Subject: arm support suit for overhead vine work

Hello,

We prune, thin and tie overhead vines under contract, and we build our own field equipment. Our people work for hours with both arms above their shoulders, and the shoulders give out first. We want an unpowered arm support suit with shoulder locks. It is worn over work clothes and holds each raised arm where its owner leaves it. Please design for ten suits a year, for field trials with several crews.

Each shoulder must hold 25 N m, which is a level arm with a 2.5 kg tool in the hand. It should hold anywhere from 30° below level to 50° above, and settle no more than 15° from where the arm was left. A hanging arm must swing freely for walking. The elbow must be able to work from 10° inward to 60° outward.

Both hands are usually full, so lowering an arm must not need a hand. There must also be a way for the other hand to do it. A knock must not drop a loaded arm. Whatever frees the arm has to stand a 100 N push or pull.

One suit is passed between wearers. They measure 430 to 480 mm from belt to shoulder joint, up to 500 mm across the shoulders, and up to 300 mm round the upper arm. The suit may weigh 4 kg at most. With the arms straight ahead it must pass our 750 mm row gates. It will see rain, dust and sap, and the straps must come off for washing. We stock 25 mm webbing and buckles, so please use those.

We are a small machining and sewing workshop. Ten a year does not justify moulds or dies, and one fitter puts everything together with hand tools.

Regards

The designer's answer:

### What 25 N m becomes inside the suit

A cuff 224 mm from the shoulder axis, close to the elbow, keeps the force on the arm low: 25 / 0.224 = 112 N. The back struts feel the same force over about 0.34 m, which is 38 N m each. A pad between the shoulder blades and a belt 0.46 m lower take that moment, so the belt pulls each strut's foot forward with 38 / 0.46 = 82 N.

The second load case is 100 N on the release. The third is an arm that drops onto the next locking step.

### Choices that set the layout

| Question | Option | At the brief's limits | Result |
|---|---|---|---|
| Holding the arm | Spring balancer | Pushes up an arm that should hang or come down | Out |
| | Friction lock, 28 mm radius | 25 / (0.028 × 0.3) = 3 kN of clamping | Out |
| | Ratchet | About 950 N on one tooth, no clamping | Chosen |
| Following the elbow sideways | One upright hinge behind the shoulder | It sits 103 mm from the joint, so 60° carries the lock about 100 mm out of place | Out |
| | Two folding hinges and a swivelling cuff | The lock can follow the shoulder | Chosen |
| Letting go | Hand lever alone | Needs a free hand | Out |
| | Feeler under the forearm, plus a hand tab | Straightening the elbow frees the lock | Chosen |
| Back struts | Solid PA12, 16 × 21 mm | Stiffness 21 N m² | Out |
| | PA12 sleeve on a 5 × 17 mm 7075 core | Core alone 145 N m² | Chosen |

### A lock that cannot creep

The ratchet ring is 56 mm across, with 14 teeth at 7.5°. Steps of 10° would let an arm settle 15.7°, just past the 15° allowance. At 5° the pitch would be only 2.4 mm, with teeth about two thirds as deep. The rest of the rim is plain, so a hanging arm swings freely.

Two pawls ride on the arm link. One pushes on a tooth and the other hooks behind one. The push pawl holds from 40° below level to 57.5° above. The hook pawl joins it from 10° below level upward.

The arm turns on two plastic bushes of 35 mm bore, with centres 10.3 mm apart. The outer one sees (950 × 22.5 + 112 × 74.5) / 10.3 = 2.9 kN, or 16 MPa on its 35 × 5 mm. An arm that falls by 10°, more than one step, is estimated at 8.4 kN against a static rating of 10.5 kN. That is 25 × 8.4 / 2.9 = 72 N m, or 72 / 0.0275 = 2.6 kN on one tooth. The tooth is 1.57 mm thick where it bends most: 6 × 2,600 × 0.7 / (6 × 1.57²) = 740 MPa, against the 1,300 MPa or so at which hardened 420 yields. Bush and tooth are still to be tested.

### Hinges that carry moment but swing freely

The hinge link joins two upright 8 mm pins, 85 mm apart. The arm twists it with 112 N × 0.32 m = 36 N m. Its web is 5 mm thick and 47.8 mm high at the narrow end, so the shear is 3 × 36,000 / (47.8 × 25) = 90 MPa. The roots of its steps and ears see more, so it is 7075, with those roots rounded. An arm that falls by 10° brings 72 / 25 times as much: 260 MPa, against the 290 MPa or so at which 7075 yields in shear. The bracket's rear leg, 76 × 5 mm of 6061, would see 3 × 36,000 × 72 / (25 × 76 × 25) = 164 MPa, against about 160. Before release that leg must be thicker, and the link's roots worked out for such a fall.

With the arm 60° out, the inner pin takes the most: 112 N × 0.38 m = 43 N m over bushes 41 mm apart. That is 1.0 kN, or 20 MPa on each bush.

### Letting go with full hands

A feeler reaches in under the forearm. As the elbow straightens, the forearm pushes it and turns a lever by 5°. Two 2 mm rods then draw the pawls out. A ball plunger makes the lever snap over, so that it has no rest in between. The tab works the same lever from the other hand.

The tooth faces are undercut by 5°. With friction of 0.15, drawing out a pawl that carries the full load takes 950 × (0.15 + 0.09) = about 228 N. A 100 N knock on the feeler brings less than 100 N to the nose, so the pawl stays in. The wearer must first lift the arm slightly, and I accept that.

The rods are the only control lines. There are no cables or hoses.

### Carrying the load to the trunk

The core's neck is 22 × 5 mm: 6 × 38,000 / (5 × 22²) = 94 MPa. Elsewhere it sees an estimated 125 MPa at most, well below the 500 MPa or so at which 7075-T6 yields. Two dowels, 57 mm apart, take the moment from the hinge block with 670 N each. The back pad spreads 2 × 82 = 164 N over 210 × 80 mm, which is 10 kPa.

### One suit, several wearers

- Back length: the core has a row of holes, which gives 428, 455 or 482 mm from belt to shoulder.
- Width: three rows of threads in each knuckle leave 506, 530 or 554 mm between the shoulder pads.
- Arm length: the cuff moves up the arm by 13, 26 or 39 mm. At 39 mm its force rises to 25 / 0.185 = 135 N, and the loads on bushes, hinges and struts by up to a tenth.
- Forearm: the feeler is cranked and turns about its screw.

### Pieces without moulds or dies

| Pieces | Material | Process, and what it asks |
|---|---|---|
| Struts, foot blocks, cuff carriers and shells | PA12 | Nylon powder printing; the hollow lower strut has a hole to let powder out |
| Strut cores | 7075-T6 | Laser-cut flat; dowel holes reamed in a jig |
| Arm links, splice and strap plates | 6061-T6 | Laser-cut; holes of links and splice plates finished in jigs |
| Shoulder brackets | 6061-T6 | Laser-cut, rolled to 45 mm inside radius |
| Elbow levers | 7075-T6 | Laser-cut, skimmed to 4.8 mm |
| Hinge blocks, knuckles, housings, spring blocks | 6061-T6 | Milled; aligned bores in one set-up |
| Hinge links | 7075-T6 | Milled; both bores in one set-up |
| Hubs, hinge and lever pins | 7075-T6 | Turned; hard anodised, as they run in plastic bushes |
| Cuff pins | 6061-T6 | Turned; hard anodised too |
| Ratchet rings, pawls | Stainless 420 | Milled soft, then hardened; rings ground |
| Back plate | 5052-H32 | Laser-cut, bent |
| Waist plate, back shield | ABS | Laser-cut; the waist plate's wings bent hot |
| Tie bars, feelers, belt bars | 6061-T6 | Tube turned; tube bent; rod sawn |
| Rods, swivels, springs | Stainless 301, 303, 304 | Threaded, turned, coiled |
| Rod eyes, rod sleeves | 6061-T6, brass C260 | Milled; sawn |
| Pads, straps | Foam, fabric | Cut; hot-cut and sewn |

Bushes, shoulder screws, dowels, ball plungers, grips, ladder locks and buckles are bought.

### Assembly and washing

The fitter slides the sleeves onto the cores and joins the two sides with the back plate and tie bars. The waist plate then shuts the belt's bars into the foot blocks. Each arm unit is built on the bench, its rod nuts are set, and it is hung on the hinge pins.

Cuff straps, forearm straps and leashes peel off their hook and loop. Waist and side straps unhook from split bars. The belt comes off with the waist plate. For the shoulder straps, one arm must be unpinned and its hinge block unbolted, to free the upper tie bar.

### Check against the brief

- **25 N m a shoulder:** to be tested; the pieces worked out above carry it, and a proof load must show the rest.
- **Hold from 30° below level to 50° above:** met, 40° below to 57.5° above.
- **Settle within 15°:** to be tested; the 7.5° step, 0.7° of play at the tooth and an estimated 5° of give in struts, hinge links and arm links add up to 13.2°. The give of pads and belt comes on top and must be measured.
- **Free swing when hanging:** met, from 20° behind the hanging position to 50° in front.
- **Elbow 10° inward to 60° outward:** to be tested; estimated at 12° to 70°.
- **Lowering without a hand, and by the other hand:** to be tested; estimated at 18 N on the feeler or 31 N on the tab.
- **No drop from a knock:** missed for a lightly loaded arm; at full load the pawl stays in by estimate, but a hard knock can free a lightly loaded one. Each rod must pull its pawl through a soft spring, too weak to draw out one that carries an arm; its force and its room on the rod have to be worked out. The model that follows still lacks these springs, the overload slip and the belt's pad, and I release it only once the springs, the slip and a thicker bracket leg are in and the hinge links' roots are worked out.
- **100 N on the release:** to be tested; about 190 MPa of shear in the lever's finger, with the push at the feeler's tip.
- **Back length 430 to 480 mm:** met, in 27 mm steps, so it can be up to 14 mm off.
- **500 mm across the shoulders:** met, up to 554 mm between the pads, which leaves room for clothes.
- **Upper arm 300 mm round:** met, 327 mm inside the pad.
- **4 kg:** met by estimate. Arm units 1.24, brackets 0.76, hinge links 0.24 and frame with harness 1.1 make 3.3 kg. My own aim was 2.9 kg.
- **750 mm gates:** met, 657 mm at the widest setting.
- **Rain, dust, sap:** to be tested. The stop pins, several dowels and the plungers are plain steel and need oil. Nothing covers the teeth and pawls yet; if dust or sap keeps a pawl from seating, they need a cover.
- **Washable straps:** met, with the work described above.
- **25 mm webbing and buckles:** met for the harness and the cuff straps, which need be no wider, as the shells carry the load. The forearm straps and leashes need 12 and 10 mm; may these two be bought tape?
- **Ten a year, no moulds or dies:** met.
- **Hand tools:** missed in part; clinch nuts, bushes and dowels need a bench press, and the inserts in the nylon a hot iron. Can your machinists set these before the fitter starts?

Trade-offs that I accept, but for the changes named with them:

- The bare belt lifts little of the weight, an estimated 14 to 34 N a side. The shoulder straps and pad friction carry the rest. The belt presses at about 25 kPa at full load, which suits trials better than whole shifts. It needs a stiff-backed pad 50 mm wide, which halves that; how the pad passes the waist strap, which crosses under the belt, has to be worked out.
- The lock cannot be relied on with a straight elbow, because that is its release signal. Can your crews keep it bent by 25° or more while they rest on the lock? A long upper arm is estimated to touch the feeler from there on, a middling one from 11°.
- At 17.5° to 40° below level only one pawl holds.
- With the elbow 60° out, the lock's axis misses the shoulder by an estimated 14 mm.
- There is no overload slip. A locked arm that is caught or fallen on could be wrenched, so the ratchet ring must be able to slip on its hub, but only above the 72 N m of an arm that falls by 10°. Whether so strong a grip fits there and still spares the wearer has to be worked out and tested, and a slipped ring must be set back, or its teeth catch a hanging arm.

design.py (build123d, millimetres) builds the pieces and their assembly, and ends with product, the parts list, where each made piece names the folder of its shop programs. Its other words: bodies: what moves as one, the first standing still; joins: how the copies of a body hold; joints: a tree, each at 0 in the pose drawn; stops: copies that meet at the end of a range; loops: pins that close a linkage; followers: pushed along until they touch; springs: their two ends; order: each copy with the way it comes from, and how far; show: about six seconds of the product at work; stands: false if it is held, hung or bolted down; mounted: what a wall, door or bench holds; slings: cloth or cord fast to two bodies; bends: pressed aside as the other moves; carries: the load of its use; yearly: how many are made in a year; spec: the ratings, loads, sizes and flows of such a product; tools: tool points with their payload; tolerances: datums, sizes and fits that matter, by piece. Part 1 of 3:

FILE: design.py
"""Unpowered arm support suit: a back frame, two folding hinge chains and two arm links with a ratchet lock at the shoulder."""
from math import asin, atan2, copysign, cos, degrees, hypot, pi, radians, sin, sqrt, tan

from build123d import *


# ---- pose
LEAN = 10  # the frame leans back
ELEVATION = (20, 12.5)  # of the right and the left arm link, above level: each on a tooth
LOWEST, HIGHEST = -110, 63  # of an arm link, above level: from 20 behind the hanging arm to 5.5 past the last tooth, so that the arm can be eased off that one too

# ---- back frame: x forward and z up along the frame, from the shoulder axis
# Each nylon strut is a sleeve on a metal core, which carries the arm's 38 N m: 90 MPa at its throat, 125 at most, and about 2 degrees of sag.
# The belt holds each foot with 82 N forward, which is 10 MPa in the nylon below the core. So the trunk takes the arms' moment off the shoulder muscles.
# Of their weight, the bare belt lifts 14 to 34 N a side; the rest is borne by the padded shoulder straps and by the friction of the two pads.
STRUT_Y, STRUT_T, STRUT_BACK, EDGE_R = 65, 16, -132, 1.5
NECK_BACK, NECK_FRONT, STRUT_TOP = -116, -92, -50
STRUT_STEP, STRUT_WAIST = -60, -111  # where the neck steps forward; the front edge at the splice
CORE_T, CORE_WALL, CORE_PLAY, CORE_TOP, CORE_LOW, CORE_TIP_W = 5, 2, 0.5, 50, -325, 6.5
TIP_WALL, TIP_RAMP = 4.5, (-225, -245)  # the core's tip presses on the sleeve's rear wall, which is thicker there; its rear edge steps forward between these heights
THROAT_TOP, THROAT_LOW, THROAT_R = -52, -110, 120  # the core's rear edge, which is in tension, sweeps from its neck to its back
CORE_Y = STRUT_Y - CORE_PLAY / 2  # the splice screws draw it against the sleeve's inner cheek
HOLLOW_LOW, HOLLOW_TOP = -192, -70  # the upper sleeve bears no load, and its cheeks are thin between these heights
FOOT_HOLLOW_LOW, FOOT_WALL = -392, 3  # the lower sleeve is hollow from the core's way down to here
SPLICE_Z, SPLICE_L, SPLICE_W, SPLICE_T = -220, 50, 16, 6
SPLICE_X, SPLICE_HOLES, SPLICE_HEAD_HOLE = -122, (-19, -8, 8, 19), 8.2
BACK_STEP = SPLICE_HOLES[2] - SPLICE_HOLES[0]  # the core is screwed on a step higher or lower: 428, 455 or 482 from belt to shoulder, for wearers of 1600 to 1900
CORE_HOLES = sorted({SPLICE_Z + z + step for z in SPLICE_HOLES for step in (-BACK_STEP, 0, BACK_STEP)})
FOOT_TOP, FOOT_H, FOOT_T, FOOT_FRONT, STRUT_TOE = -413, 70, 20, -96, -98
TENON_X, TENON_W, TENON_T, TENON_PLAY, TENON_SLOT = -119.5, 20, 10, 0.4, (30, 8)
FOOT_HOLES = [(TENON_X + x, FOOT_TOP - z) for x in (-5, 5) for z in (9, FOOT_H - 9)]
PANEL_T, PANEL_HOLE, PAD_T = 3, 4.6, 10
WAIST_Z, WAIST_H, WING_Y, WING_L, WING_ANGLE, WING_R, WING_CORNER = -455, 82, 84, 20, 15, 10, 12
WAIST_SCREWS = (WAIST_Z + 21, WAIST_Z - 21)
BELT_BAR_D, BELT_EXIT, BELT_WINDOW_Y, BELT_WINDOW_W = 6, 45, STRUT_Y + 3.5, 18  # the belt leaves a bar in the foot block so many degrees outward
BELT_BAR_X, BELT_BAR_L, BELT_BAR_PLAY = FOOT_FRONT - BELT_BAR_D / 2, 34, 0.4  # it lies loose in the belt's loop, shut in by the waist plate
WAIST_PAD_W, WAIST_PAD_H, PAD_CORNER, HEAD_ROOM = 164, 76, 10, 10  # the waist screws' heads lie 6.5 below its face
STRAP_PLATE_T, STRAP_PLATE_W, STRAP_BAR_W, STRAP_SLOT_W = 3, 11, 4, 4
SLIT_W, SLIT_ANGLE = 3, 30  # each bar is split aslant, and a ready-sewn loop is worked on and off through the slit
WAIST_EYE, SIDE_EYE = (15, -324, 0), (21, -392, 45)  # the strap plate's two bars: outward of the strut's middle, height, and the strap's rise
BACK_FRONT, BACK_W, BACK_H, BACK_T, BACK_FLANGE, BACK_CORNER = -82, 2 * CORE_Y - CORE_T, 56, 2, 31, 6
# A padded shield lies between the shoulder blades and the inner hinges, and spreads the frame's 164 N at 10 kPa. The links' stop lugs pass 1.4 behind it.
SHIELD_W, SHIELD_H, SHIELD_Z, SHIELD_CORNER, SPINE_WINDOW = 210, 80, 6, 20, (72, 34)  # the window spares the spine
SHIELD_SCREWS, SMALL_CLINCH_HOLE = [(y, z) for y in (-46, 46) for z in (-18, 18)], 4.2  # from the back plate's middle
PILOT = 3.3  # for tapping screws 4.2
TIE_D, TIE_SPIGOT, TIE_SPIGOT_L, TIE_X, TIE_Z = 10, 7, 2.5, -28, 30  # from the inner hinge's middle

# ---- rear hinges: x outward, y forward, z along the pin
HINGE_X, HINGE_Z, HINGE_LINK_L = -96, 15, 85
PIN_D, BUSH_OD, BUSH_FLANGE, BUSH_L, BUSH_T = 8, 10, 15, 7.5, 1
EYE_R, STOP_GAP, FORK_GAP, FORK_H, END_PLAY = 9, 10, 50, 64, 0.2
KNUCKLE_H = FORK_GAP - 2 * BUSH_T - END_PLAY
BLOCK_T, BLOCK_H, BLOCK_BACK = 6, 74, -35
BLOCK_POCKET, BLOCK_POCKET_HALF = 4, [(5, 11), (-15, 11), (-15, 22), (-32, 22)]  # lightens the block from behind, between its screws: depth and corners
NECK_BOLT_X, NECK_BOLT_Z, NECK_BOLT_HOLE, NECK_BOLT_SINK, CLINCH_HOLE = -8, 18, 5.5, 0.2, 6.4
SUNK_HEADS = {3: 6.72, 4: 8.96, 5: 11.2}  # ISO 10642
SUNK_HEAD = SUNK_HEADS[5]
NECK_DOWEL_Z = (FORK_GAP + FORK_H) / 4  # two dowels take the arm's moment, with 670 N each
DOWEL_PILOT, NECK_DOWEL_DRILLED, NECK_DOWEL_REAMED = 3.8, 6.2, 5.5  # their blind seats: the drill, and two depths
NECK_BOLTS, NECK_DOWELS = ([(HINGE_X + NECK_BOLT_X, HINGE_Z + s * z) for s in (-1, 1)] for z in (NECK_BOLT_Z, NECK_DOWEL_Z))
WEB_T, LINK_STEP, BAY_R, LUG_R = 5, 13, 8.5, 2
LINK_STEP_R, EAR_ROOT_R = 5, 1  # the arm twists the link's web, so the roots of its steps and ears are rounded
# With the cuff's swivel, the two rear hinges keep the cuff in its place and along the arm from 12 degrees inward to 70 outward.
# The lock's axis then misses the shoulder's centre by 3 at 30 degrees, 7 at 45 and 14 at 60.
INNER_SWING, OUTER_OUT, OUTER_IN = 45, 70, 90
LEG_ANGLE, WEB_END = 10, 5.5  # knuckle and bracket point so far forward; the link's web ends so far short of the outer pin
KNUCKLE_L, KNUCKLE_SEAT, KNUCKLE_T, KNUCKLE_SCREWS = 50, 11, 8, (-16, 0, 16)
KNUCKLE_ROWS = (20, 32, 44)  # the bracket is screwed to one of them: 506, 530 or 554 clear between the brackets' pads
KNUCKLE_SCREW_X = KNUCKLE_ROWS[1]
KNUCKLE_NOTCH, KNUCKLE_NOTCH_END, KNUCKLE_NOTCH_R = 28, 9, 2  # lightens the eye between its bushes
CLIP_GROOVE, CLIP_T, CLIP_PLAY = 6, 0.7, 0.05
INNER_Y = CORE_Y + CORE_T / 2 + BLOCK_T + STOP_GAP
OUTER_Y = INNER_Y + HINGE_LINK_L

# ---- shoulder: x forward, y up and z outward, from the axis on the bracket's outer face
SIDE_Y = 275
BRACKET_T, BRACKET_H, BRACKET_MID, BRACKET_R = 5, 76, 4, 45
BRACKET_PAD_D, BRACKET_PAD_T = 74, 5  # covers the stop slot, 60 from the arm's axis
HUB_CLOCK = ELEVATION[0] - LEAN  # of the hub on the bracket
HUB_SCREW_R, HUB_SCREWS, HUB_DOWELS, DOWEL_D, DOWEL_L, SHORT_DOWEL_L, DOWEL_SEAT = 13, (30, 150, 270), (210, 330), 4, 20, 10, 3.98
DOWEL_SLIP = 4.1  # a pair of dowels is pressed into one piece, and has room in the other for the scatter of its distance
CENTRE_HOLE, CENTRE_SINK_D, CENTRE_SINK, HUB_HOLLOW, HUB_HOLLOW_DEPTH = 5.5, 16, 3, 19, 20
HUB_SINK_D, HUB_SINK = 7.5, 2
STOP_PIN_R, STOP_PIN_ANGLE, STOP_PIN_REACH, STOP_SLOT_W = 29, 120, 4, 4.6
# The arm turns only with its pawls unloaded, so it runs on two flanged plastic bushes, which a blow can't dent.
BEARING_D, BEARING_OD, BEARING_L, BEARING_FLANGE, BEARING_FLANGE_T = 35, 39, 7, 47, 2
HOUSING_Z, HOUSING_T, HOUSING_WALL, HOUSING_FLOOR, POCKET_R, BOSS_R = BEARING_FLANGE_T, 10, 2, 1.2, 3.2, 4.5
BARREL_R, BEARING_RECESS, PIVOT_BOSS_R = BEARING_FLANGE / 2, BEARING_FLANGE + 1, 7
SHIM_D, SHIM_T, SHIM_SEAT, SHIM_SINK = 10, 1, 10.2, 2  # a hard ring sunk under each pawl pivot's shoulder: 50 MPa on the aluminium, tightened to 3 N m
LINK_Z, LINK_T = 19, 4
LINK_FACE = LINK_Z + LINK_T
LOCK_Z = LINK_FACE + BUSH_T  # underside of ratchet ring, pawls and lever; the pawls stand on the flanges of their bushes, with 0.2 of end play
FLANGE_D, FLANGE_T, SPIGOT_D, SPIGOT_H, FLANGE_ROOM = 51, 4.5, 36, 3, 52.5  # under the ratchet ring, whose screws and pins end short of the face that the outer bush runs on
BEARING_TOP = LOCK_Z - FLANGE_T - END_PLAY - BEARING_FLANGE_T  # the seat of the outer bush's flange
RING_D, RING_T, RING_SCREW_R, RING_SCREWS, RING_PINS = 56, 6, 22, (45, 135, 225, 315), (0, 180)
TOOTH_PITCH, TOOTH_DEPTH, TOOTH_LAND, UNDERCUT, ROOT_R = 7.5, 3, 1, 5, 0.8  # pitch, land and undercut in degrees
TEETH, FIRST_TOOTH, RIM_D = 14, -20, 51.8  # they hold the arm from 40 below level; lower down it swings freely, with the pawls over the plain rim
TOOTH_ANGLES = [FIRST_TOOTH + k * TOOTH_PITCH for k in range(TEETH)]
BACKLASH = 0.3  # the arm is lifted so much off a tooth, and the pawls come out past the undercut

# ---- arm link: x along it, y across
LOCK_BACK, LOCK_FRONT, LOCK_LOW, LOCK_HIGH, LOCK_ROUND = -25, 65, -34, 42, 32
LINK_LOW, LINK_HIGH, LINK_END, NOSE_LOW, NOSE_END, NOSE_ROOT_R = -20, 34, 268, -22, 301, 11
LOCK_SCREWS = [(-17, 35), (-18, -27), (59, -6), (59, 21), (59, 36)]
PAWL_T, PIVOT_D, PIVOT_HOLE, PAWL_BOSS_R = 5.8, 6, 6.03, 6
PIVOT_ZONE = 0.05  # each pivot bears in the link and is screwed into the housing, so its two holes lie true within this
PAWL_BORE, PIVOT_FLANGE, PAWL_BUSH_L = 8, 12, 6  # flanged plastic bushes, which can't rust fast
PUSH_PIVOT, PUSH_TOOTH, PUSH_EYE, PUSH_EYE_R = (5.5, 36), 40, (29, 19), 4.2
HOOK_PIVOT, HOOK_TOOTH, HOOK_EYE, HOOK_EYE_R = (31.5, -22), 10, (42, 2), 4.5
PUSH_LIFT, HOOK_LIFT = 19, 12  # each pawl meets a pin here; the release lifts them 17 and 10, and the push pawl's dead centre is at 38
ROD_D, ROD_IN_EYE, ROD_TAIL, ROD_THREADS = 2, 5, 10, (10, 42)
SLEEVE_D, SLEEVE_WALL, SEAT_WASHER_T = 3, 0.4, 0.3  # a smooth tube over the rod's thread, on which swivel and spring slide
ROD_EYE_D, ROD_EYE_BORE, ROD_EYE_HOLE, ROD_EYE_L, ROD_EYE_T = 8, 4, 4.05, 13, 5.8
EYE_SHOULDER = 6
ROD_Z = LOCK_Z + PAWL_T + EYE_SHOULDER / 2
LEVER_PIVOT, LEVER_ANGLE, LEVER_T, LEVER_STROKE = (289, -10), 62, 4.8, 5
SWIVEL_AT, TIP_AT, TAB_AT, FEELER_AT, FINGER_R, LEVER_TAIL = (63, 52), 74, (32, -2), (47, 1), 6, 11  # from the lever's pivot
# A cranked feeler with a foam grip reaches from the lever's finger in under the forearm, which meets it at 11 degrees of the elbow's bend and has freed the lock at 7.
# With the elbow 25 nearer the shoulder they meet at 8 degrees, and 30 further out at 25. A straight arm meets it however it is turned, and a bent one stays off it.
FEELER_RUNS, FEELER_BEND, FEELER_R = (15, 20, 56), 20, 40  # its three straights, from the lever, and the two bends between them
FEELER_SET, FEELER_HOLE, FEELER_THREAD, FEELER_DRILLED, GRIP_D, GRIP_L = 45, 5.1, 12, 14, 20, 55  # its crank is turned about its screw to suit the forearm
LEVER_COLLAR, LEVER_BOSS_R, LEVER_BOSS_L, LEVER_END_PLAY = 14, 8, 20, 0.1  # the lever's pin runs in two bushes: 14 MPa with 100 N on the grip
DETENT_AT, DETENT_LUG_R, DETENT_GAP = 34, 6.5, 0.7  # a ball plunger in the link snaps over a hard ball in the lever at half stroke
DETENT_SEAT, DETENT_CROWN = 2.96, 0.5  # that ball is pressed in until it stands so far out
PLUNGER_D, PLUNGER_L, PLUNGER_SLOT, PLUNGER_SLOT_DEPTH, BALL_D, BALL_STROKE = 5, 12, 0.8, 0.9, 3, 0.9
SWIVEL_D, SWIVEL_FLATS, SWIVEL_H, SWIVEL_PIN, SWIVEL_GROOVE = 8, 5, 7.5, 4, 3.2
SPRING_BLOCK_X, SPRING_BLOCK_L, SPRING_BLOCK_LOW, SPRING_BLOCK_FOOT, SPRING_BLOCK_TOP = 275, 12, -41, 10, LINK_Z + 14
BLOCK_DOWEL, STEP_PLAY = (296, 3), 0.2  # this dowel and the step locate the block on the link
SPRING_BLOCK_SCREWS, STOP_SCREW_Y, STOP_SCREW_L = (-16, -6), -31, 40
SPRING_CUP_D, SPRING_CUP, SPRING_TONGUE_W, SPRING_TONGUE = 10.4, 2, 5.6, 2.5  # the return spring's two seats
SPRING_FOOT = SPRING_BLOCK_X + SPRING_BLOCK_L / 2 - SPRING_CUP
# The rod springs press each pawl in with 2.7 N. The return spring holds the lever with 0.6 N m, against their 0.38 on the tips of the teeth.
# With the detent's 0.2 N m it snaps over at 18 N on the grip, or 31 N straight down on the tab, and snaps back at 8 N. A loaded pawl stays in until the arm is eased off it.
ROD_SPRING = dict(wire=0.5, outer=4.5, active_coils=22, free_length=27, fitted_length=20)
RETURN_SPRING = dict(wire=1.1, outer=10, active_coils=7, free_length=32, fitted_length=LEVER_PIVOT[0] + LEVER_TAIL - SPRING_FOOT)
# The cuff swivels on the yoke of a carrier, and is tilted so that the arm in it points at the shoulder axis.
CUFF_X, CUFF_SEAT, CUFF_Z, CUFF_TILT, CUFF_SWING = 224, -35, -70, 6, 25
CUFF_R, CUFF_WALL, CUFF_L, CUFF_LIP, CUFF_CORNER, CUFF_PAD_T = 61, 3, 70, 52, 16, 6  # for a girth of 327, or 346 with the pad half pressed
CUFF_BOSS_D, CUFF_AXIS, HEAD_SINK = 20, CUFF_R + 1, 0.2  # the flat boss under it, the height of its axis over that, and its screw's depth under the pad
KEEL_R, KEEL_W, KEEL_RISE = 54, 23, 0.1  # thickens the shell's floor to both sides of that boss
CUFF_PIN_D, CUFF_BUSH_OD, CUFF_BUSH_FLANGE, CUFF_BUSH_L, CUFF_PIN_HEAD, CUFF_PIN_HEAD_H = 10, 12, 18, 7, 16, 1.5
YOKE_W, YOKE_T, YOKE_FLAT, YOKE_KNEE = 22, 8, 20, (-8, -14)
YOKE_WINDOW = [(-30, -28), (6, 9), (-20, 9)]  # its corners
CUFF_COLUMNS, CUFF_ROWS = (199, 225), (4.5, 18.5)
CUFF_SCREWS = [(x, y) for x in CUFF_COLUMNS for y in CUFF_ROWS]
CUFF_STEP, CUFF_STEPS, RAIL_T, RAIL_RIM = 13, 3, 8, 5  # further inserts set carrier, hood and strap 13, 26 or 39 up the arm
CUFF_INSERTS = [(x, y) for x in range(CUFF_COLUMNS[0], CUFF_COLUMNS[1] + CUFF_STEPS * CUFF_STEP + 1, CUFF_STEP) for y in CUFF_ROWS]
HOOD_X, HOOD_L, HOOD_LOW, HOOD_TOP, HOOD_OUT, HOOD_WALL, HOOD_R = 251, 32, 20, 50, LINK_Z + 21, 3, 6  # keeps the cuff strap off the rods
ARM_Y, ARM_R, ELBOW, FOREARM_ANGLE, FOREARM_STRAP_AT = 24, 48, (272, 29), 64, 53  # the wearer's arm in the cuff, the elbow, and the forearm strap's place from there
LINK_WINDOW, LINK_WINDOW_AT = (17, 36), (245.5, 10)  # lightens the link under the cuff strap, well back from the nose, which the feeler twists

# ---- harness
WEB, WEB_W, CUFF_STRAP_W, FOREARM_STRAP_W, SHOULDER_PAD_W, SHOULDER_PAD_T = 1.5, 25, 25, 12, 50, 5
SEAM, STRAP_HOLE, LAP, SLOT_L = 0.1, 4.4, 38, WEB_W + 2  # between two layers of one strap; for the tab's screws; a box-stitched end; a slot for webbing
LEASH_W, LEASH_L, LEASH_ANGLE, CUFF_FLAT, FOREARM_R, FOREARM_OVAL = 10, 110, 43, 12, 35, (5, 7)
BAR_D, LADDER_PITCH, LADDER_TOP, FITTING_W = 3.6, 7, -11, 31  # bars of ladder lock and buckle
BUCKLE_AT, WAIST_BUCKLE_AT, BUCKLE_H, SOCKET_L, PLUG_L, PLUG_BAR = (163, 0, -397), (146, 0, -433), 8, 31, 18, 9
TAIL_FLAT, TAIL_R, TAIL_CURL, TAIL_END = 68, 30, 38, 36  # the free end beyond each buckle follows the waist
LADDER_AT, LADDER_DOWN, LADDER_OUT = (72, -116, -197), (-2, -1, -6), (1, -2, 0)
SHOULDER_LOOP_Y, SHOULDER_LOOP_RISE, SHOULDER_LIFT = -39, 8, (12, 15)  # where it leaves the tie bar; its first curl
SHOULDER_ROUTE = [((-41, -58, 92), 55, 2), ((19, -80, 94), 65, 4), ((78, -98, 48), 80, -24), ((107, -111, -62), 90, -37)]
WAIST_EXIT, SIDE_EXIT = 53, 55  # from straight ahead, round the strap plate's bars
SIDE_RUN, SIDE_CURL, SIDE_ROUTE = 81, (15, 50), [((6, -132, -296), 80, 52)]
BELT_RUN, BELT_ROUTE = 104, [((45, -148, -446), 120), ((120, -130, -440), 70), ((None, -82, None), 40)]  # to the first corner; the others, with their radii
WAIST_RUN, WAIST_ROUTE = 80, [((25, -148, -369), 120), ((108, -126, -416), 60), ((None, -78, None), 40)]
HIP_R, BELT_WAY = 45, WEB_W + 0.8  # the foot block keeps the belt's loop on the middle of its bar


# ---- geometry that several pieces use

def polar(r, angle):
    return r * cos(radians(angle)), r * sin(radians(angle))


def turned(point, angle):
    """A point or circle (x, y, ...), turned about the origin."""
    x, y, _ = Vector(point[0], point[1]).rotate(Axis.Z, angle)
    return (x, y, *point[2:])


def heading(a, b):
    """Direction of the tangent from circle a to circle b, each (x, y, radius); a negative radius is passed clockwise."""
    return atan2(b[1] - a[1], b[0] - a[0]) + asin((a[2] - b[2]) / hypot(b[0] - a[0], b[1] - a[1]))


def touch(circle, way):
    return circle[0] + circle[2] * sin(way), circle[1] - circle[2] * cos(way)


def sweep_round(circle, come, go):
    return (go - come) % (2 * pi) if circle[2] > 0 else -((come - go) % (2 * pi))


def outline(circles):
    """A face whose edge runs anticlockwise round the circles; those of negative radius are inside corners."""
    edges = []
    for before, this, after in zip(circles[-1:] + circles[:-1], circles, circles[1:] + circles[:1]):
        come, go = heading(before, this), heading(this, after)
        if this[2]:
            edges.append(Edge.make_three_point_arc(touch(this, come), touch(this, come + sweep_round(this, come, go) / 2), touch(this, go)))
        edges.append(Edge.make_line(touch(this, go), touch(after, go)))
    return Face(Wire(edges))


def rounded(corners):
    """A face from its corners (x, y, radius), anticlockwise."""
    circles = []
    for before, (x, y, r), after in zip(corners[-1:] + corners[:-1], corners, corners[1:] + corners[:1]):
        back, on = (Vector(p[0] - x, p[1] - y).normalized() for p in (before, after))
        centre = Vector(x, y) + (back + on) * (r / back.cross(on).length)
        circles.append((centre.X, centre.Y, copysign(r, on.cross(back).Z)))
    return outline(circles)


def other_hand(part, plane=Plane.XY):
    with BuildPart() as twin:
        add(part)
        mirror(about=plane, mode=Mode.REPLACE)
    return twin.part


def revolved(profile):
    with BuildPart() as part:
        with BuildSketch(Plane.XZ):
            Polygon(*profile, align=None)
        revolve(axis=Axis.Z)
    return part.part


def tube(bore, outer, length):
    return revolved([(bore / 2, 0), (outer / 2, 0), (outer / 2, length), (bore / 2, length)])


# ---- back frame

def strut_front(z):
    """The lower strut's front edge at that height."""
    top = SPLICE_Z - SPLICE_L / 2
    return STRUT_WAIST + (STRUT_TOE - STRUT_WAIST) * (z - top) / (FOOT_TOP - top)


STRUT_SLOPE = Vector(strut_front(1) - strut_front(0), 0, 1).normalized()  # up along that edge


def strut_knee(inset, drop):
    """The corners of the front edge from the splice up to the neck, so far inside it and so far down."""
    return [(STRUT_WAIST - inset, -180 - drop, 150), (NECK_FRONT - inset, -45 - drop, 100)]


def core_outline(back_corners):
    """Below its neck it narrows all the way down, so that both sleeves slide on from below, and its front edge is parallel to its row of holes."""
    back, tip_back = STRUT_BACK + CORE_WALL, STRUT_BACK + TIP_WALL
    return rounded([(back, TIP_RAMP[0], 100), (tip_back, TIP_RAMP[1], 100), (tip_back, CORE_LOW, 2), (tip_back + CORE_TIP_W, CORE_LOW, 2),
                    (STRUT_WAIST - CORE_WALL, CORE_HOLES[0], 100), *strut_knee(CORE_WALL, 0), (NECK_FRONT - CORE_WALL, CORE_TOP, 4), *back_corners])


def make_strut_core():
    with BuildPart() as core:
        with BuildSketch():
            add(core_outline([(NECK_BACK, CORE_TOP, 4), (NECK_BACK, THROAT_TOP, THROAT_R), (STRUT_BACK + CORE_WALL, THROAT_LOW, THROAT_R)]))
            with Locations(*[(SPLICE_X, z) for z in CORE_HOLES]):
                Circle(2.25, mode=Mode.SUBTRACT)
            with Locations(*NECK_BOLTS):
                Circle(NECK_BOLT_HOLE / 2, mode=Mode.SUBTRACT)
            with Locations(*NECK_DOWELS):
                Circle(DOWEL_SLIP / 2, mode=Mode.SUBTRACT)
        extrude(amount=CORE_T / 2, both=True)
    return core.part


def core_way():
    """Round the core in its lowest setting."""
    with BuildSketch() as way:
        with Locations((0, -BACK_STEP)):
            add(core_outline([(STRUT_BACK + CORE_WALL, CORE_TOP, 4)]))
        offset(amount=CORE_PLAY / 2)
    return way.sketch


def core_room():
    """The way for the core, and for the heads of the splice screws, which bear on it. It is alike on both faces, so that a strut serves left and right."""
    way = core_way()
    with BuildPart() as room:
        extrude(way, amount=(CORE_T + CORE_PLAY) / 2, both=True)
        with Locations(*[(SPLICE_X, SPLICE_Z + z) for z in SPLICE_HOLES]):
            Cylinder(SPLICE_HEAD_HOLE / 2, STRUT_T)
    return room.part


def make_upper_strut():
    room, way = core_room(), core_way()
    with BuildPart() as strut:
        with BuildSketch():
            add(rounded([(STRUT_BACK, SPLICE_Z, 0), (STRUT_WAIST, SPLICE_Z, 0), *strut_knee(0, BACK_STEP), (NECK_FRONT, STRUT_TOP, 3), (NECK_BACK, STRUT_TOP, 5),
                         (STRUT_BACK, STRUT_STEP, 8)]))
        extrude(amount=STRUT_T / 2, both=True)
        fillet([e for e in strut.faces().filter_by(Axis.Z).edges() if e.center().Y > SPLICE_Z + 1], EDGE_R)
        add(room, mode=Mode.SUBTRACT)
        with BuildSketch():
            add(way)
            with Locations((SPLICE_X, HOLLOW_LOW)):
                Rectangle(80, HOLLOW_TOP - HOLLOW_LOW, align=(Align.CENTER, Align.MIN), mode=Mode.INTERSECT)
        extrude(amount=STRUT_T / 2 - CORE_WALL, both=True, mode=Mode.SUBTRACT)
    return strut.part


def make_lower_strut():
    room = core_room()
    with BuildPart() as strut:
        with BuildSketch():
            add(rounded([(STRUT_BACK, FOOT_TOP, 0), (STRUT_TOE, FOOT_TOP, 0), (STRUT_WAIST, SPLICE_Z - SPLICE_L / 2, 100), (STRUT_WAIST, SPLICE_Z, 0), (STRUT_BACK, SPLICE_Z, 0)]))
        extrude(amount=STRUT_T / 2, both=True)
        fillet([e for e in strut.faces().filter_by(Axis.Z).edges() if FOOT_TOP + 1 < e.center().Y < SPLICE_Z - 1], EDGE_R)
        with Locations((TENON_X, FOOT_TOP)):
            Box(TENON_W, FOOT_H - 3, TENON_T, align=(Align.CENTER, Align.MAX, Align.CENTER))
        chamfer(strut.faces().sort_by(Axis.Y)[0].edges(), 0.8)
        add(room, mode=Mode.SUBTRACT)
        with BuildSketch():
            back, top = STRUT_BACK + FOOT_WALL, CORE_LOW - BACK_STEP
            add(rounded([(back, FOOT_HOLLOW_LOW, 1), *[(strut_front(z) - FOOT_WALL, z, 4) for z in (FOOT_HOLLOW_LOW, top)], (back, top, 0)]))
        extrude(amount=STRUT_T / 2 - FOOT_WALL, both=True, mode=Mode.SUBTRACT)
        with Locations(Plane.YZ.offset(back) * Pos(FOOT_HOLLOW_LOW + 4, 0)):
            Hole(2.5, 2 * FOOT_WALL)  # lets powder and rain out
        with Locations(*FOOT_HOLES):
            Hole(2.2)
        with BuildSketch():  # lightens the tenon between its screws
            with Locations((TENON_X, FOOT_TOP - FOOT_H / 2)):
                SlotOverall(*TENON_SLOT, rotation=90)
        extrude(amount=TENON_T / 2, both=True, mode=Mode.SUBTRACT)
        with Locations(Plane((strut_front(SIDE_EYE[1]), SIDE_EYE[1], 0), x_dir=(0, 0, -1), z_dir=(STRUT_SLOPE.Z, -STRUT_SLOPE.X, 0))):
            with Locations(*STRAP_SCREWS):
                Hole(PILOT / 2, 14)
    return strut.part


def make_splice_plate():
    with BuildPart() as plate:
        with BuildSketch():
            RectangleRounded(SPLICE_W, SPLICE_L, 2)
            with Locations(*[(0, z) for z in SPLICE_HOLES]):
                Circle(2, mode=Mode.SUBTRACT)  # M4
        extrude(amount=SPLICE_T / 2, both=True)
    return plate.part


def make_foot_block():
    back, low = STRUT_BACK - 1, FOOT_TOP - FOOT_H
    with BuildPart() as foot:
        with BuildSketch():
            add(rounded([(back, low, 4), (FOOT_FRONT, low, 2), (FOOT_FRONT, FOOT_TOP, 2), (back, FOOT_TOP, 2)]))
        extrude(amount=FOOT_T / 2, both=True)
        fillet(foot.faces().filter_by(Axis.Z).edges(), EDGE_R)
        with Locations((TENON_X, FOOT_TOP - FOOT_H / 2)):
            Box(TENON_W + TENON_PLAY, FOOT_H, TENON_T + TENON_PLAY, mode=Mode.SUBTRACT)
        with Locations(*FOOT_HOLES):
            Hole(2.2)
        with BuildSketch(Plane.YZ.offset(FOOT_FRONT)):
            with Locations(*[(z, 0) for z in WAIST_SCREWS]):
                Circle(PILOT / 2)
        extrude(amount=TENON_X - FOOT_FRONT, mode=Mode.SUBTRACT)
        with BuildSketch(Plane((BELT_BAR_X, WAIST_Z, 0), x_dir=(1, 0, 0), z_dir=(0, 1, 0))):  # the belt's way round its bar, open to either side
            for side in (-1, 1):
                with Locations(polar(FOOT_T / 2, side * BELT_EXIT)):
                    SlotCenterToCenter(FOOT_T, BELT_BAR_D + 2 * WEB + 1, rotation=side * BELT_EXIT)
        extrude(amount=BELT_WAY / 2, both=True, mode=Mode.SUBTRACT)
        with BuildSketch(Plane((FOOT_FRONT, WAIST_Z, 0), x_dir=(1, 0, 0), z_dir=(0, 1, 0))):  # the bar's seat, open to the front
            SlotCenterToCenter(BELT_BAR_D, BELT_BAR_D + BELT_BAR_PLAY)
        extrude(amount=(BELT_BAR_L + BELT_BAR_PLAY) / 2, both=True, mode=Mode.SUBTRACT)
    return foot.part


def make_belt_bar():
    with BuildPart() as bar:
        Cylinder(BELT_BAR_D / 2, BELT_BAR_L)
    return bar.part


STRAP_PLATE = Plane((strut_front(SIDE_EYE[1]), -STRUT_Y, SIDE_EYE[1]), x_dir=(0, 1, 0), z_dir=STRUT_SLOPE.rotate(Axis.Y, 90)).offset(STRAP_PLATE_T / 2)
STRAP_BARS = [Pos(-out, z - SIDE_EYE[1]) * Rot(0, 0, 180 - rise) for out, z, rise in (WAIST_EYE, SIDE_EYE)]  # x the way that the strap pulls
STRAP_SCREWS = [(0, bar.position.Y - drop) for bar, drop in zip(STRAP_BARS, (0, 8))]


def make_strap_plate():
    """It lies on the strut's front face, y up. The sewn loops of waist strap and side strap hang on its two split bars."""
    depth, rim = STRAP_SLOT_W + 2 * STRAP_BAR_W, STRAP_PLATE_W / 2
    with BuildPart() as plate:
        with BuildSketch():
            add(outline([(*screw_at, rim) for screw_at in STRAP_SCREWS]))
            for bar, (_, y) in zip(STRAP_BARS, STRAP_SCREWS):
                upper, lower = ((bar * Pos(-STRAP_BAR_W / 2, side * SLOT_L / 2)).position for side in (-1, 1))
                heel = (bar * Pos(1.5 * STRAP_BAR_W - depth, SLOT_L / 2)).position
                add(outline([(upper.X, upper.Y, STRAP_BAR_W), (lower.X, lower.Y, STRAP_BAR_W), (heel.X, heel.Y, STRAP_BAR_W), (0, y, rim + 1), (-rim, upper.Y - 0.5, STRAP_BAR_W)]))
            with Locations(*[bar * Pos(-(STRAP_BAR_W + STRAP_SLOT_W) / 2, 0) for bar in STRAP_BARS]):
                RectangleRounded(STRAP_SLOT_W, SLOT_L, 1, mode=Mode.SUBTRACT)
            with Locations(*STRAP_BARS):
                Rectangle(2 * STRAP_BAR_W, SLIT_W, rotation=SLIT_ANGLE, mode=Mode.SUBTRACT)
            fillet([v for v in vertices() if any((Vector(v) - bar.position).length < STRAP_BAR_W for bar in STRAP_BARS)], 0.8)
            with Locations(*STRAP_SCREWS):
                Circle(PANEL_HOLE / 2, mode=Mode.SUBTRACT)
        extrude(amount=STRAP_PLATE_T / 2, both=True)
    return plate.part


def make_waist_plate():
    """x toward the wearer, from its back face; its wings curve forward round the hips."""
    tip = Vector(0, WING_Y) + Vector(polar(WING_L, 90 - WING_ANGLE))
    edge, shift = tip + Vector(polar(PANEL_T, -WING_ANGLE)), PANEL_T * tan(radians(WING_ANGLE / 2))
    half = [(edge.X, edge.Y, 0), (tip.X, tip.Y, 0), (0, WING_Y, WING_R + PANEL_T)]
    with BuildPart() as plate:
        with BuildSketch():
            add(rounded([(PANEL_T, WING_Y - shift, WING_R), *half, *[(x, -y, r) for x, y, r in reversed(half)], (PANEL_T, shift - WING_Y, WING_R)]))
        extrude(amount=WAIST_H / 2, both=True)
        fillet([e for e in plate.edges() if abs(e.length - PANEL_T) < 1e-3 and abs(e.center().Y) > WING_Y + WING_L / 2], WING_CORNER)
        with Locations(Plane.YZ.offset(PANEL_T)):
            with Locations(*[(s * STRUT_Y, z - WAIST_Z) for s in (-1, 1) for z in WAIST_SCREWS]):
                Hole(PANEL_HOLE / 2)
        with BuildSketch(Plane.YZ):  # windows for the belt and the spine
            with Locations((-BELT_WINDOW_Y, 0), (BELT_WINDOW_Y, 0)):
                RectangleRounded(BELT_WINDOW_W, SLOT_L, EDGE_R)
            RectangleRounded(*SPINE_WINDOW, BACK_CORNER)
        extrude(amount=PANEL_T, mode=Mode.SUBTRACT)
    return plate.part


def make_back_plate():
    """A channel between the two cores: x toward the wearer, from its front face."""
    outer = BACK_W / 2
    half = [(-BACK_FLANGE, outer, 0), (-BACK_FLANGE, outer - BACK_T, 0), (-BACK_T, outer - BACK_T, BACK_T)]
    with BuildPart() as plate:
        with BuildSketch():
            add(rounded([(0, outer, 2 * BACK_T), *half, *[(x, -y, r) for x, y, r in reversed(half)], (0, -outer, 2 * BACK_T)]))
        extrude(amount=BACK_H / 2, both=True)
        fillet(plate.edges().filter_by(Axis.Y).group_by(Axis.X)[0], BACK_CORNER)
        with Locations(Plane.XZ):
            with Locations(*[(x - BACK_FRONT, z - HINGE_Z) for x, z in NECK_BOLTS]):
                Hole(CLINCH_HOLE / 2)
        with BuildSketch(Plane.YZ):
            RectangleRounded(*SPINE_WINDOW, BACK_CORNER)
            with Locations(*SHIELD_SCREWS):
                Circle(SMALL_CLINCH_HOLE / 2)
        extrude(amount=-BACK_T, mode=Mode.SUBTRACT)
    return plate.part


def make_back_shield():
    with BuildPart() as shield:
        with BuildSketch():
            RectangleRounded(SHIELD_W, SHIELD_H, SHIELD_CORNER)
            with Locations((0, HINGE_Z - SHIELD_Z)):
                RectangleRounded(*SPINE_WINDOW, BACK_CORNER, mode=Mode.SUBTRACT)
        extrude(amount=PANEL_T)
        with Locations(*[(y, z + HINGE_Z - SHIELD_Z, PANEL_T) for y, z in SHIELD_SCREWS]):
            CounterSinkHole(1.7, SUNK_HEADS[3] / 2, PANEL_T, 90)
    return shield.part


def make_back_pad():
    with BuildPart() as pad:
        with BuildSketch():
            RectangleRounded(SHIELD_W, SHIELD_H, SHIELD_CORNER)
        extrude(amount=PAD_T)
    return pad.part


def make_waist_pad():
    with BuildPart() as pad:
        with BuildSketch():
            RectangleRounded(WAIST_PAD_W, WAIST_PAD_H, PAD_CORNER)
            with PolarLocations(STRUT_Y, 2):  # room for the screws' heads and for the belt
                SlotCenterToCenter(WAIST_SCREWS[0] - WAIST_SCREWS[1], HEAD_ROOM, rotation=90, mode=Mode.SUBTRACT)
                Rectangle(WAIST_PAD_W, SLOT_L, align=(Align.MIN, Align.CENTER), mode=Mode.SUBTRACT)
        extrude(amount=PAD_T)
    return pad.part


TIE_HALF, TIE_SPIGOT_D, TIE_THREAD, TIE_BORE = CORE_Y + CORE_T / 2, TIE_SPIGOT - 0.1, 13, 4


def make_tie_bar():
    r, spigot, end = TIE_D / 2, TIE_SPIGOT_D / 2, TIE_HALF + TIE_SPIGOT_L
    floor = end - TIE_THREAD
    half = [(TIE_BORE / 2, floor - 4.06), (2.1, floor - 4), (2.1, floor), (2.5, floor), (2.5, end), (spigot - 0.3, end), (spigot, end - 0.3), (spigot, TIE_HALF), (r, TIE_HALF)]  # M5
    return revolved(half + [(x, -z) for x, z in reversed(half)])


# ---- rear hinges

def make_hinge_block():
    back = -STOP_GAP - BLOCK_T
    with BuildPart() as block:
        with BuildSketch(Plane.YZ.offset(back)):
            add(rounded([(BLOCK_BACK, -BLOCK_H / 2, 4), (EYE_R, -BLOCK_H / 2, 0), (EYE_R, BLOCK_H / 2, 0), (BLOCK_BACK, BLOCK_H / 2, 4)]))
        extrude(amount=BLOCK_T)
        with BuildSketch(Plane.XY.offset(FORK_GAP / 2), Plane.XY.offset(-FORK_H / 2)):  # the two ears
            add(outline([(0, 0, EYE_R), (back, EYE_R, 0), (back, -22, 0), (-STOP_GAP, -22, 0), (BAY_R - STOP_GAP, -EYE_R - BAY_R - 0.2, -BAY_R)]))
        extrude(amount=(FORK_H - FORK_GAP) / 2)
        Hole(PIN_D / 2)
        with Locations(Plane.YZ.offset(-STOP_GAP)):
            with Locations((TIE_X, -TIE_Z), (TIE_X, TIE_Z)):
                Hole(TIE_SPIGOT / 2)
            with Locations((NECK_BOLT_X, -NECK_BOLT_Z), (NECK_BOLT_X, NECK_BOLT_Z)):
                CounterSinkHole(NECK_BOLT_HOLE / 2, SUNK_HEAD / 2 + NECK_BOLT_SINK, BLOCK_T, 90)
        with BuildSketch(Plane.YZ.offset(back)):
            add(rounded([(y, side * z, POCKET_R) for side in (1, -1) for y, z in BLOCK_POCKET_HALF[::side]]))
        extrude(amount=BLOCK_POCKET, mode=Mode.SUBTRACT)
        with BuildSketch(Plane.YZ.offset(back)):  # the dowels' seats end in the roots of the ears
            with Locations((NECK_BOLT_X, -NECK_DOWEL_Z), (NECK_BOLT_X, NECK_DOWEL_Z)):
                Circle(DOWEL_SEAT / 2)
        extrude(amount=NECK_DOWEL_REAMED, mode=Mode.SUBTRACT)
        with Locations(*[Plane.YZ.offset(back) * Pos(NECK_BOLT_X, s * NECK_DOWEL_Z) for s in (-1, 1)]):
            Hole(DOWEL_PILOT / 2, NECK_DOWEL_DRILLED)
    return block.part


def bush_bore(length):
    """For two flanged bushes, with lead-ins."""
    r, h = BUSH_OD / 2, length / 2
    return revolved([(0, -h), (r + 0.3, -h), (r, 0.3 - h), (r, h - 0.3), (r + 0.3, h), (0, h)])


def make_hinge_link():
    back, bay = LUG_R - STOP_GAP - WEB_T, BAY_R - STOP_GAP
    rear_lug = ((LUG_R - STOP_GAP - back * cos(radians(INNER_SWING))) / sin(radians(INNER_SWING)), back, LUG_R)
    front_lug = turned((LUG_R - STOP_GAP, 7, LUG_R), -INNER_SWING)  # each lug lands on the hinge block
    with BuildPart() as link:
        with BuildSketch():
            add(outline([(0, 0, EYE_R), rear_lug, (HINGE_LINK_L - WEB_END, back, LUG_R), (HINGE_LINK_L, 0, EYE_R), (HINGE_LINK_L - EYE_R - BAY_R - 0.2, bay, -BAY_R),
                         (EYE_R + BAY_R + 0.5, bay, -BAY_R), (0, 0, EYE_R + 0.01), front_lug]))
        extrude(amount=FORK_H / 2, both=True)
        with BuildSketch(Plane.XZ):  # the inner end fits the block's fork
            with Locations((LINK_STEP, (KNUCKLE_H + FORK_H) / 2), (LINK_STEP, -(KNUCKLE_H + FORK_H) / 2)):
                RectangleRounded(40, FORK_H, LINK_STEP_R, align=(Align.MAX, Align.CENTER))
        extrude(amount=20, both=True, mode=Mode.SUBTRACT)
        for turn, reach in ((0, 25), (LEG_ANGLE - OUTER_OUT, 15)):  # the outer fork, and the web's bevelled end, on which the knuckle's heel lands
            with BuildSketch(Pos(HINGE_LINK_L, 0) * Rot(0, 0, turn) * Plane.YZ.location):
                with Locations((-STOP_GAP, 0)):
                    RectangleRounded(30, FORK_GAP, EAR_ROOT_R, align=(Align.MIN, Align.CENTER))
            extrude(amount=reach, both=True, mode=Mode.SUBTRACT)
        add(bush_bore(KNUCKLE_H), mode=Mode.SUBTRACT)
        with Locations((HINGE_LINK_L, 0)):
            Hole(PIN_D / 2)
    return link.part


def make_knuckle():
    """x along the bracket's rear leg. Its heel lands on the end of the hinge link's web, and its lug on the front."""
    low, seat = LUG_R - STOP_GAP, BRACKET_T - STOP_GAP
    lug = turned((-EYE_R, low, LUG_R), -LEG_ANGLE - OUTER_IN)
    with BuildPart() as knuckle:
        with BuildSketch():
            add(outline([(0, 0, EYE_R), (6, low, LUG_R), (KNUCKLE_L, -STOP_GAP, 0), (KNUCKLE_L - LUG_R, seat + KNUCKLE_T - LUG_R, LUG_R), (14, seat + KNUCKLE_T + BAY_R, -BAY_R), lug]))
            with Locations((KNUCKLE_SEAT, seat)):
                Rectangle(KNUCKLE_L, STOP_GAP, align=(Align.MIN, Align.MAX), mode=Mode.SUBTRACT)
        extrude(amount=KNUCKLE_H / 2, both=True)
        add(bush_bore(KNUCKLE_H), mode=Mode.SUBTRACT)
        with BuildSketch(Plane.XZ):
            with Locations((KNUCKLE_NOTCH_END, 0)):
                RectangleRounded(KNUCKLE_L, KNUCKLE_NOTCH, KNUCKLE_NOTCH_R, align=(Align.MAX, Align.CENTER))
        extrude(amount=2 * EYE_R, both=True, mode=Mode.SUBTRACT)
        with Locations(Plane.XZ.offset(-seat)):
            with Locations(*[(x, z) for x in KNUCKLE_ROWS for z in KNUCKLE_SCREWS]):
                Hole(2.5)  # M5
    return knuckle.part


HINGE_PIN_R, HINGE_PIN_HEAD, HINGE_PIN_HEAD_H, HINGE_PIN_GROOVE, HINGE_PIN_L = PIN_D / 2 - 0.03, 12, 3, FORK_H + 0.2, FORK_H + 3


def clip_end(end, groove):
    """The profile of a pin's lower end, up to the upper flank of the groove for its clip."""
    r, low = HINGE_PIN_R, groove - CLIP_T - CLIP_PLAY
    return [(0, end), (r - 0.6, end), (r, end + 0.6), (r, low), (CLIP_GROOVE / 2, low), (CLIP_GROOVE / 2, groove), (r, groove)]


def make_hinge_pin():
    head = HINGE_PIN_HEAD / 2
    return revolved([*clip_end(-HINGE_PIN_L, -HINGE_PIN_GROOVE), (HINGE_PIN_R, 0), (head, 0), (head, HINGE_PIN_HEAD_H - 0.6), (head - 0.6, HINGE_PIN_HEAD_H), (0, HINGE_PIN_HEAD_H)])


# ---- shoulder

BRACKET_BEND = 90 - LEG_ANGLE
LEG_WAY, LEG_BACK = Vector(sin(radians(LEG_ANGLE)), 0, cos(radians(LEG_ANGLE))), Vector(-cos(radians(LEG_ANGLE)), 0, sin(radians(LEG_ANGLE)))
LEG = Plane(Vector(HINGE_X, HINGE_Z, OUTER_Y - SIDE_Y) + LEG_BACK * STOP_GAP, x_dir=LEG_WAY, z_dir=LEG_BACK)  # outer face of the bracket's rear leg
LEG_START, LEG_CORNER = KNUCKLE_SEAT + 0.2 + KNUCKLE_SCREW_X - KNUCKLE_ROWS[0], -LEG.origin.Z / LEG_WAY.Z  # along the leg: its end, and where it would meet the side's outer face
STOP_ENDS = [STOP_PIN_ANGLE + e - LEAN for e in (LOWEST, HIGHEST)]
BRACKET_DOWELS = [polar(HUB_SCREW_R, a + HUB_CLOCK) for a in HUB_DOWELS]


def bracket_side():
    """The nose of the bracket's side, with the slot for the stop pin, whose round ends meet the pin."""
    short = degrees((STOP_SLOT_W - DOWEL_D) / 2 / STOP_PIN_R)
    with BuildSketch() as side:
        with Locations((0, BRACKET_MID)):
            Circle(BRACKET_H / 2)
            Rectangle(200, BRACKET_H, align=(Align.MAX, Align.CENTER))
        SlotArc(Edge.make_circle(STOP_PIN_R, start_angle=STOP_ENDS[0] + short, end_angle=STOP_ENDS[1] - short), STOP_SLOT_W, mode=Mode.SUBTRACT)
    return side.sketch


def make_right_bracket():
    start, corner = LEG.from_local_coords((LEG_START, 0)), LEG.from_local_coords((LEG_CORNER, 0))
    inside = start - LEG_BACK * BRACKET_T
    side = bracket_side()
    with BuildPart() as bracket:
        with BuildSketch(Plane.XZ):
            add(rounded([(start.X, start.Z, 0), (inside.X, inside.Z, 0), (corner.X + BRACKET_T * tan(radians(BRACKET_BEND / 2)), -BRACKET_T, BRACKET_R),
                         (BRACKET_H, -BRACKET_T, 0), (BRACKET_H, 0, 0), (corner.X, 0, BRACKET_R + BRACKET_T)]))
        extrude(amount=BRACKET_H, both=True)
        extrude(side, amount=SIDE_Y, both=True, mode=Mode.INTERSECT)
        Hole(2.5)  # M5
        with Locations(*[polar(HUB_SCREW_R, a + HUB_CLOCK) for a in HUB_SCREWS]):
            Hole(2)  # M4
        with Locations(*BRACKET_DOWELS):
            Hole(DOWEL_SLIP / 2)
        with Locations(*[LEG * Pos(KNUCKLE_SCREW_X, z) for z in KNUCKLE_SCREWS]):
            CounterSinkHole(2.75, SUNK_HEAD / 2, 2 * BRACKET_T, 90)
    return bracket.part


def make_left_bracket():
    return other_hand(make_right_bracket())


def make_bracket_pad():
    with BuildPart() as pad:
        with BuildSketch():
            Circle(BRACKET_PAD_D / 2)
        extrude(amount=BRACKET_PAD_T)
    return pad.part


HUB_TOP, HUB_SPIGOT, HUB_JOURNAL = LOCK_Z + SPIGOT_H, SPIGOT_D - 0.04, BEARING_D - 0.06


def make_hub():
    r, flange, spigot = HUB_JOURNAL / 2, FLANGE_D / 2, HUB_SPIGOT / 2
    with BuildPart() as hub:
        add(revolved([(HUB_HOLLOW / 2, 0), (r - 0.5, 0), (r, 0.5), (r, LOCK_Z - FLANGE_T), (flange, LOCK_Z - FLANGE_T), (flange, LOCK_Z), (spigot, LOCK_Z), (spigot, HUB_TOP - 0.5),
                      (spigot - 0.5, HUB_TOP), (CENTRE_HOLE / 2, HUB_TOP), (CENTRE_HOLE / 2, HUB_HOLLOW_DEPTH), (HUB_HOLLOW / 2, HUB_HOLLOW_DEPTH)]))
        with Locations((0, 0, HUB_TOP)):
            Hole(CENTRE_SINK_D / 2, CENTRE_SINK)  # for the centre screw's washer
        with Locations(*[(*polar(HUB_SCREW_R, a), HUB_TOP) for a in HUB_SCREWS]):
            CounterBoreHole(2.25, HUB_SINK_D / 2, HUB_SINK)
        with Locations(*[polar(HUB_SCREW_R, a) for a in HUB_DOWELS]):
            Hole(DOWEL_SEAT / 2)
        with Locations(*[polar(RING_SCREW_R, a) for a in RING_SCREWS + RING_PINS]):
            Hole(1.5)  # M3 for the screws, drilled for the spring pins
    return hub.part

# One tooth space: the steep face starts at the tip on +x, and the back of the next tooth rises from its foot.
TOOTH_TIP = Vector(RING_D / 2, 0)
TOOTH_FOOT = TOOTH_TIP - Vector(polar(TOOTH_DEPTH, UNDERCUT))
TOOTH_CREST = Vector(polar(RING_D / 2, TOOTH_PITCH - TOOTH_LAND))
TOOTH_FACE, TOOTH_BACK = Vector(polar(1, UNDERCUT)), (TOOTH_CREST - TOOTH_FOOT).normalized()
TOOTH_ROOT = TOOTH_FOOT + (TOOTH_FACE + TOOTH_BACK) * (ROOT_R / TOOTH_FACE.cross(TOOTH_BACK).Z)


def make_ratchet_ring():
    tooth = [(*polar(RING_D / 2, -TOOTH_LAND), 0), (TOOTH_TIP.X, TOOTH_TIP.Y, 0), (TOOTH_ROOT.X, TOOTH_ROOT.Y, -ROOT_R)]
    with BuildPart() as ring:
        with BuildSketch():
            add(outline([(0, 0, RIM_D / 2), *[turned(circle, angle) for angle in TOOTH_ANGLES for circle in tooth]]))
            Circle(SPIGOT_D / 2, mode=Mode.SUBTRACT)
            with Locations(*[polar(RING_SCREW_R, a) for a in RING_SCREWS]):
                Circle(1.7, mode=Mode.SUBTRACT)
            with Locations(*[polar(RING_SCREW_R, a) for a in RING_PINS]):
                Circle(1.5, mode=Mode.SUBTRACT)
        extrude(amount=RING_T / 2, both=True)
    return ring.part


def pawl_nose(tooth):
    """The nose that fills the space at that angle, the throat over the tooth's tip, and a corner of given radius on the nose's back."""
    nose = TOOTH_ROOT + TOOTH_BACK * (BACKLASH / TOOTH_FACE.cross(TOOTH_BACK).Z)
    throat = TOOTH_TIP + TOOTH_FACE * 0.2 + TOOTH_FACE.rotate(Axis.Z, 90) * (BACKLASH - 1.1)

    def on_back(along, radius):
        centre = TOOTH_FOOT + TOOTH_BACK * along + TOOTH_BACK.rotate(Axis.Z, -90) * radius
        return turned((centre.X, centre.Y, radius), tooth)
    return turned((nose.X, nose.Y, ROOT_R), tooth), turned((throat.X, throat.Y, -1.1), tooth), on_back


def pawl(circles, pivot, eye):
    with BuildPart() as part:
        with BuildSketch():
            add(outline(circles))
            with Locations(pivot):
                Circle(PAWL_BORE / 2, mode=Mode.SUBTRACT)
            with Locations(eye):
                Circle(1.5, mode=Mode.SUBTRACT)  # M3
        extrude(amount=PAWL_T / 2, both=True)
    return part.part


PUSH_BACK = ((*PUSH_EYE, PUSH_EYE_R), (*polar(24, PUSH_TOOTH + 17), 14))  # each pawl's straight back runs from one circle to the other
HOOK_BACK = ((*HOOK_PIVOT, PAWL_BOSS_R), (*HOOK_EYE, HOOK_EYE_R))


def pawl_stop(back, along, pivot, lift):
    """Where the dowel stands that the lifted pawl meets, so far along its back."""
    way, (x, y, r) = heading(*back), back[0]
    seated = Vector(touch((x, y, r + DOWEL_D / 2), way)) + Vector(polar(along, degrees(way)))
    return tuple(Vector(pivot) + (seated - Vector(pivot)).rotate(Axis.Z, lift))[:2]


LINK_DOWELS = [pawl_stop(PUSH_BACK, 3, PUSH_PIVOT, PUSH_LIFT), pawl_stop(HOOK_BACK, 20, HOOK_PIVOT, -HOOK_LIFT)]  # they locate the link on the housing too


def make_push_pawl():
    nose, throat, on_back = pawl_nose(PUSH_TOOTH)
    return pawl([(*PUSH_PIVOT, PAWL_BOSS_R), (*polar(17.6, PUSH_TOOTH + 27), -12), on_back(5.2, -3), nose, throat, *PUSH_BACK], PUSH_PIVOT, PUSH_EYE)


def make_hook_pawl():
    nose, throat, on_back = pawl_nose(HOOK_TOOTH)
    return pawl([*HOOK_BACK, on_back(7.5, 1.5), nose, throat, (*polar(17.6, HOOK_TOOTH - 17), -12)], HOOK_PIVOT, HOOK_EYE)


def lock_outline():
    with BuildSketch() as plate:
        add(rounded([(LOCK_BACK, LOCK_LOW, 3), (LOCK_FRONT, LOCK_LOW, 3), (LOCK_FRONT, LOCK_HIGH, 3), (LOCK_BACK, LOCK_HIGH, 3)]))
        Circle(LOCK_ROUND)
        fillet([v for v in plate.vertices() if abs(hypot(v.X, v.Y) - LOCK_ROUND) < 1e-3], 8)
    return plate.sketch


def housing_pocket():
    """What a cutter reaches between the walls, the bearing seat and the bosses."""
    with BuildSketch() as room:
        add(rounded([(0, LOCK_LOW + HOUSING_WALL + POCKET_R, 0), (LOCK_FRONT - HOUSING_WALL - POCKET_R, LOCK_LOW + HOUSING_WALL + POCKET_R, 0),
                     (LOCK_FRONT - HOUSING_WALL - POCKET_R, LOCK_HIGH - HOUSING_WALL - POCKET_R, 0), (0, LOCK_HIGH - HOUSING_WALL - POCKET_R, 0)]))
        Circle(BARREL_R + HOUSING_WALL + POCKET_R, mode=Mode.SUBTRACT)
        with Locations(*LOCK_SCREWS, *LINK_DOWELS):
            Circle(BOSS_R + POCKET_R, mode=Mode.SUBTRACT)
        with Locations(PUSH_PIVOT, HOOK_PIVOT):
            Circle(PIVOT_BOSS_R + POCKET_R, mode=Mode.SUBTRACT)
    return Face(room.faces().sort_by(SortBy.AREA)[-1].outer_wire().offset_2d(POCKET_R))


def make_right_housing():
    """A pocketed plate behind the link, with a barrel for the bushes and the stop pin."""
    face, pocket, back = lock_outline(), housing_pocket(), LINK_Z - HOUSING_T
    with BuildPart() as housing:
        with BuildSketch(Plane.XY.offset(back)):
            add(face)
        extrude(amount=HOUSING_T)
        with BuildSketch(Plane.XY.offset(HOUSING_Z)):
            add(outline([(0, 0, BARREL_R), (*polar(STOP_PIN_R, STOP_PIN_ANGLE), BOSS_R)]))
        extrude(amount=back - HOUSING_Z)
        r, recess = BEARING_OD / 2, BEARING_RECESS / 2
        add(revolved([(0, HOUSING_Z), (r + 0.4, HOUSING_Z), (r, HOUSING_Z + 0.4), (r, BEARING_TOP - 0.4), (r + 0.4, BEARING_TOP), (recess, BEARING_TOP), (recess, LINK_Z), (0, LINK_Z)]),
            mode=Mode.SUBTRACT)
        with BuildSketch(Plane.XY.offset(back + HOUSING_FLOOR)):
            add(pocket)
        extrude(amount=HOUSING_T, mode=Mode.SUBTRACT)
        with Locations(*LOCK_SCREWS):
            Hole(2)  # M4
        with Locations(polar(STOP_PIN_R, STOP_PIN_ANGLE), *LINK_DOWELS):
            Hole(DOWEL_SEAT / 2)
        with Locations((*PUSH_PIVOT, LINK_Z), (*HOOK_PIVOT, LINK_Z)):
            CounterBoreHole(2.5, SHIM_SEAT / 2, SHIM_SINK)  # M5
    return housing.part


def make_left_housing():
    return other_hand(make_right_housing())


# ---- arm link, release and cuff

LEVER_LINE = Pos(*LEVER_PIVOT) * Rot(0, 0, LEVER_ANGLE)  # x up the lever
DETENT = (LEVER_LINE * Pos(DETENT_AT, 0)).position


def make_arm_link():
    """Its nose rises behind the lever to a lug for the ball plunger."""
    face, end = lock_outline(), DETENT_AT + DETENT_LUG_R
    lug = [(*tuple((LEVER_LINE * Pos(along, side * DETENT_LUG_R)).position)[:2], 6) for along, side in ((13, -1), (end, -1), (end, 1), (11, 1))]
    with BuildPart() as link:
        with BuildSketch():
            add(face)
            add(rounded([(40, LINK_LOW, 0), (125, LINK_LOW, 200), (224, -29, 8), (233, NOSE_LOW + STEP_PLAY, 4), (NOSE_END, NOSE_LOW + STEP_PLAY, 11), *lug,
                         (LINK_END + 2, -1, NOSE_ROOT_R), (LINK_END, LINK_HIGH, 5), (40, LINK_HIGH, 0)]))
            fillet([v for v in vertices() if abs(v.X - LOCK_FRONT) < 1e-3 and min(abs(v.Y - LINK_LOW), abs(v.Y - LINK_HIGH)) < 1e-3], 2)
            Circle(FLANGE_ROOM / 2, mode=Mode.SUBTRACT)
            with Locations(*LOCK_SCREWS):
                Circle(2.25, mode=Mode.SUBTRACT)
            with Locations(PUSH_PIVOT, HOOK_PIVOT):
                Circle(PIVOT_HOLE / 2, mode=Mode.SUBTRACT)
            with Locations(LEVER_PIVOT):
                Circle(BUSH_FLANGE / 2 + 0.3, mode=Mode.SUBTRACT)
            with Locations(DETENT):
                Circle(PLUNGER_D / 2, mode=Mode.SUBTRACT)  # M5
            with Locations(*LINK_DOWELS):
                Circle(DOWEL_SLIP / 2, mode=Mode.SUBTRACT)
            with Locations(BLOCK_DOWEL):
                Circle(DOWEL_D / 2, mode=Mode.SUBTRACT)
            with Locations(LINK_WINDOW_AT):
                RectangleRounded(*LINK_WINDOW, 6, mode=Mode.SUBTRACT)
            with Locations(*CUFF_SCREWS):
                Circle(2.75, mode=Mode.SUBTRACT)
            with Locations(*[(SPRING_BLOCK_X, y) for y in SPRING_BLOCK_SCREWS]):
                Circle(2, mode=Mode.SUBTRACT)  # M4
        extrude(amount=LINK_T / 2, both=True)
    return link.part
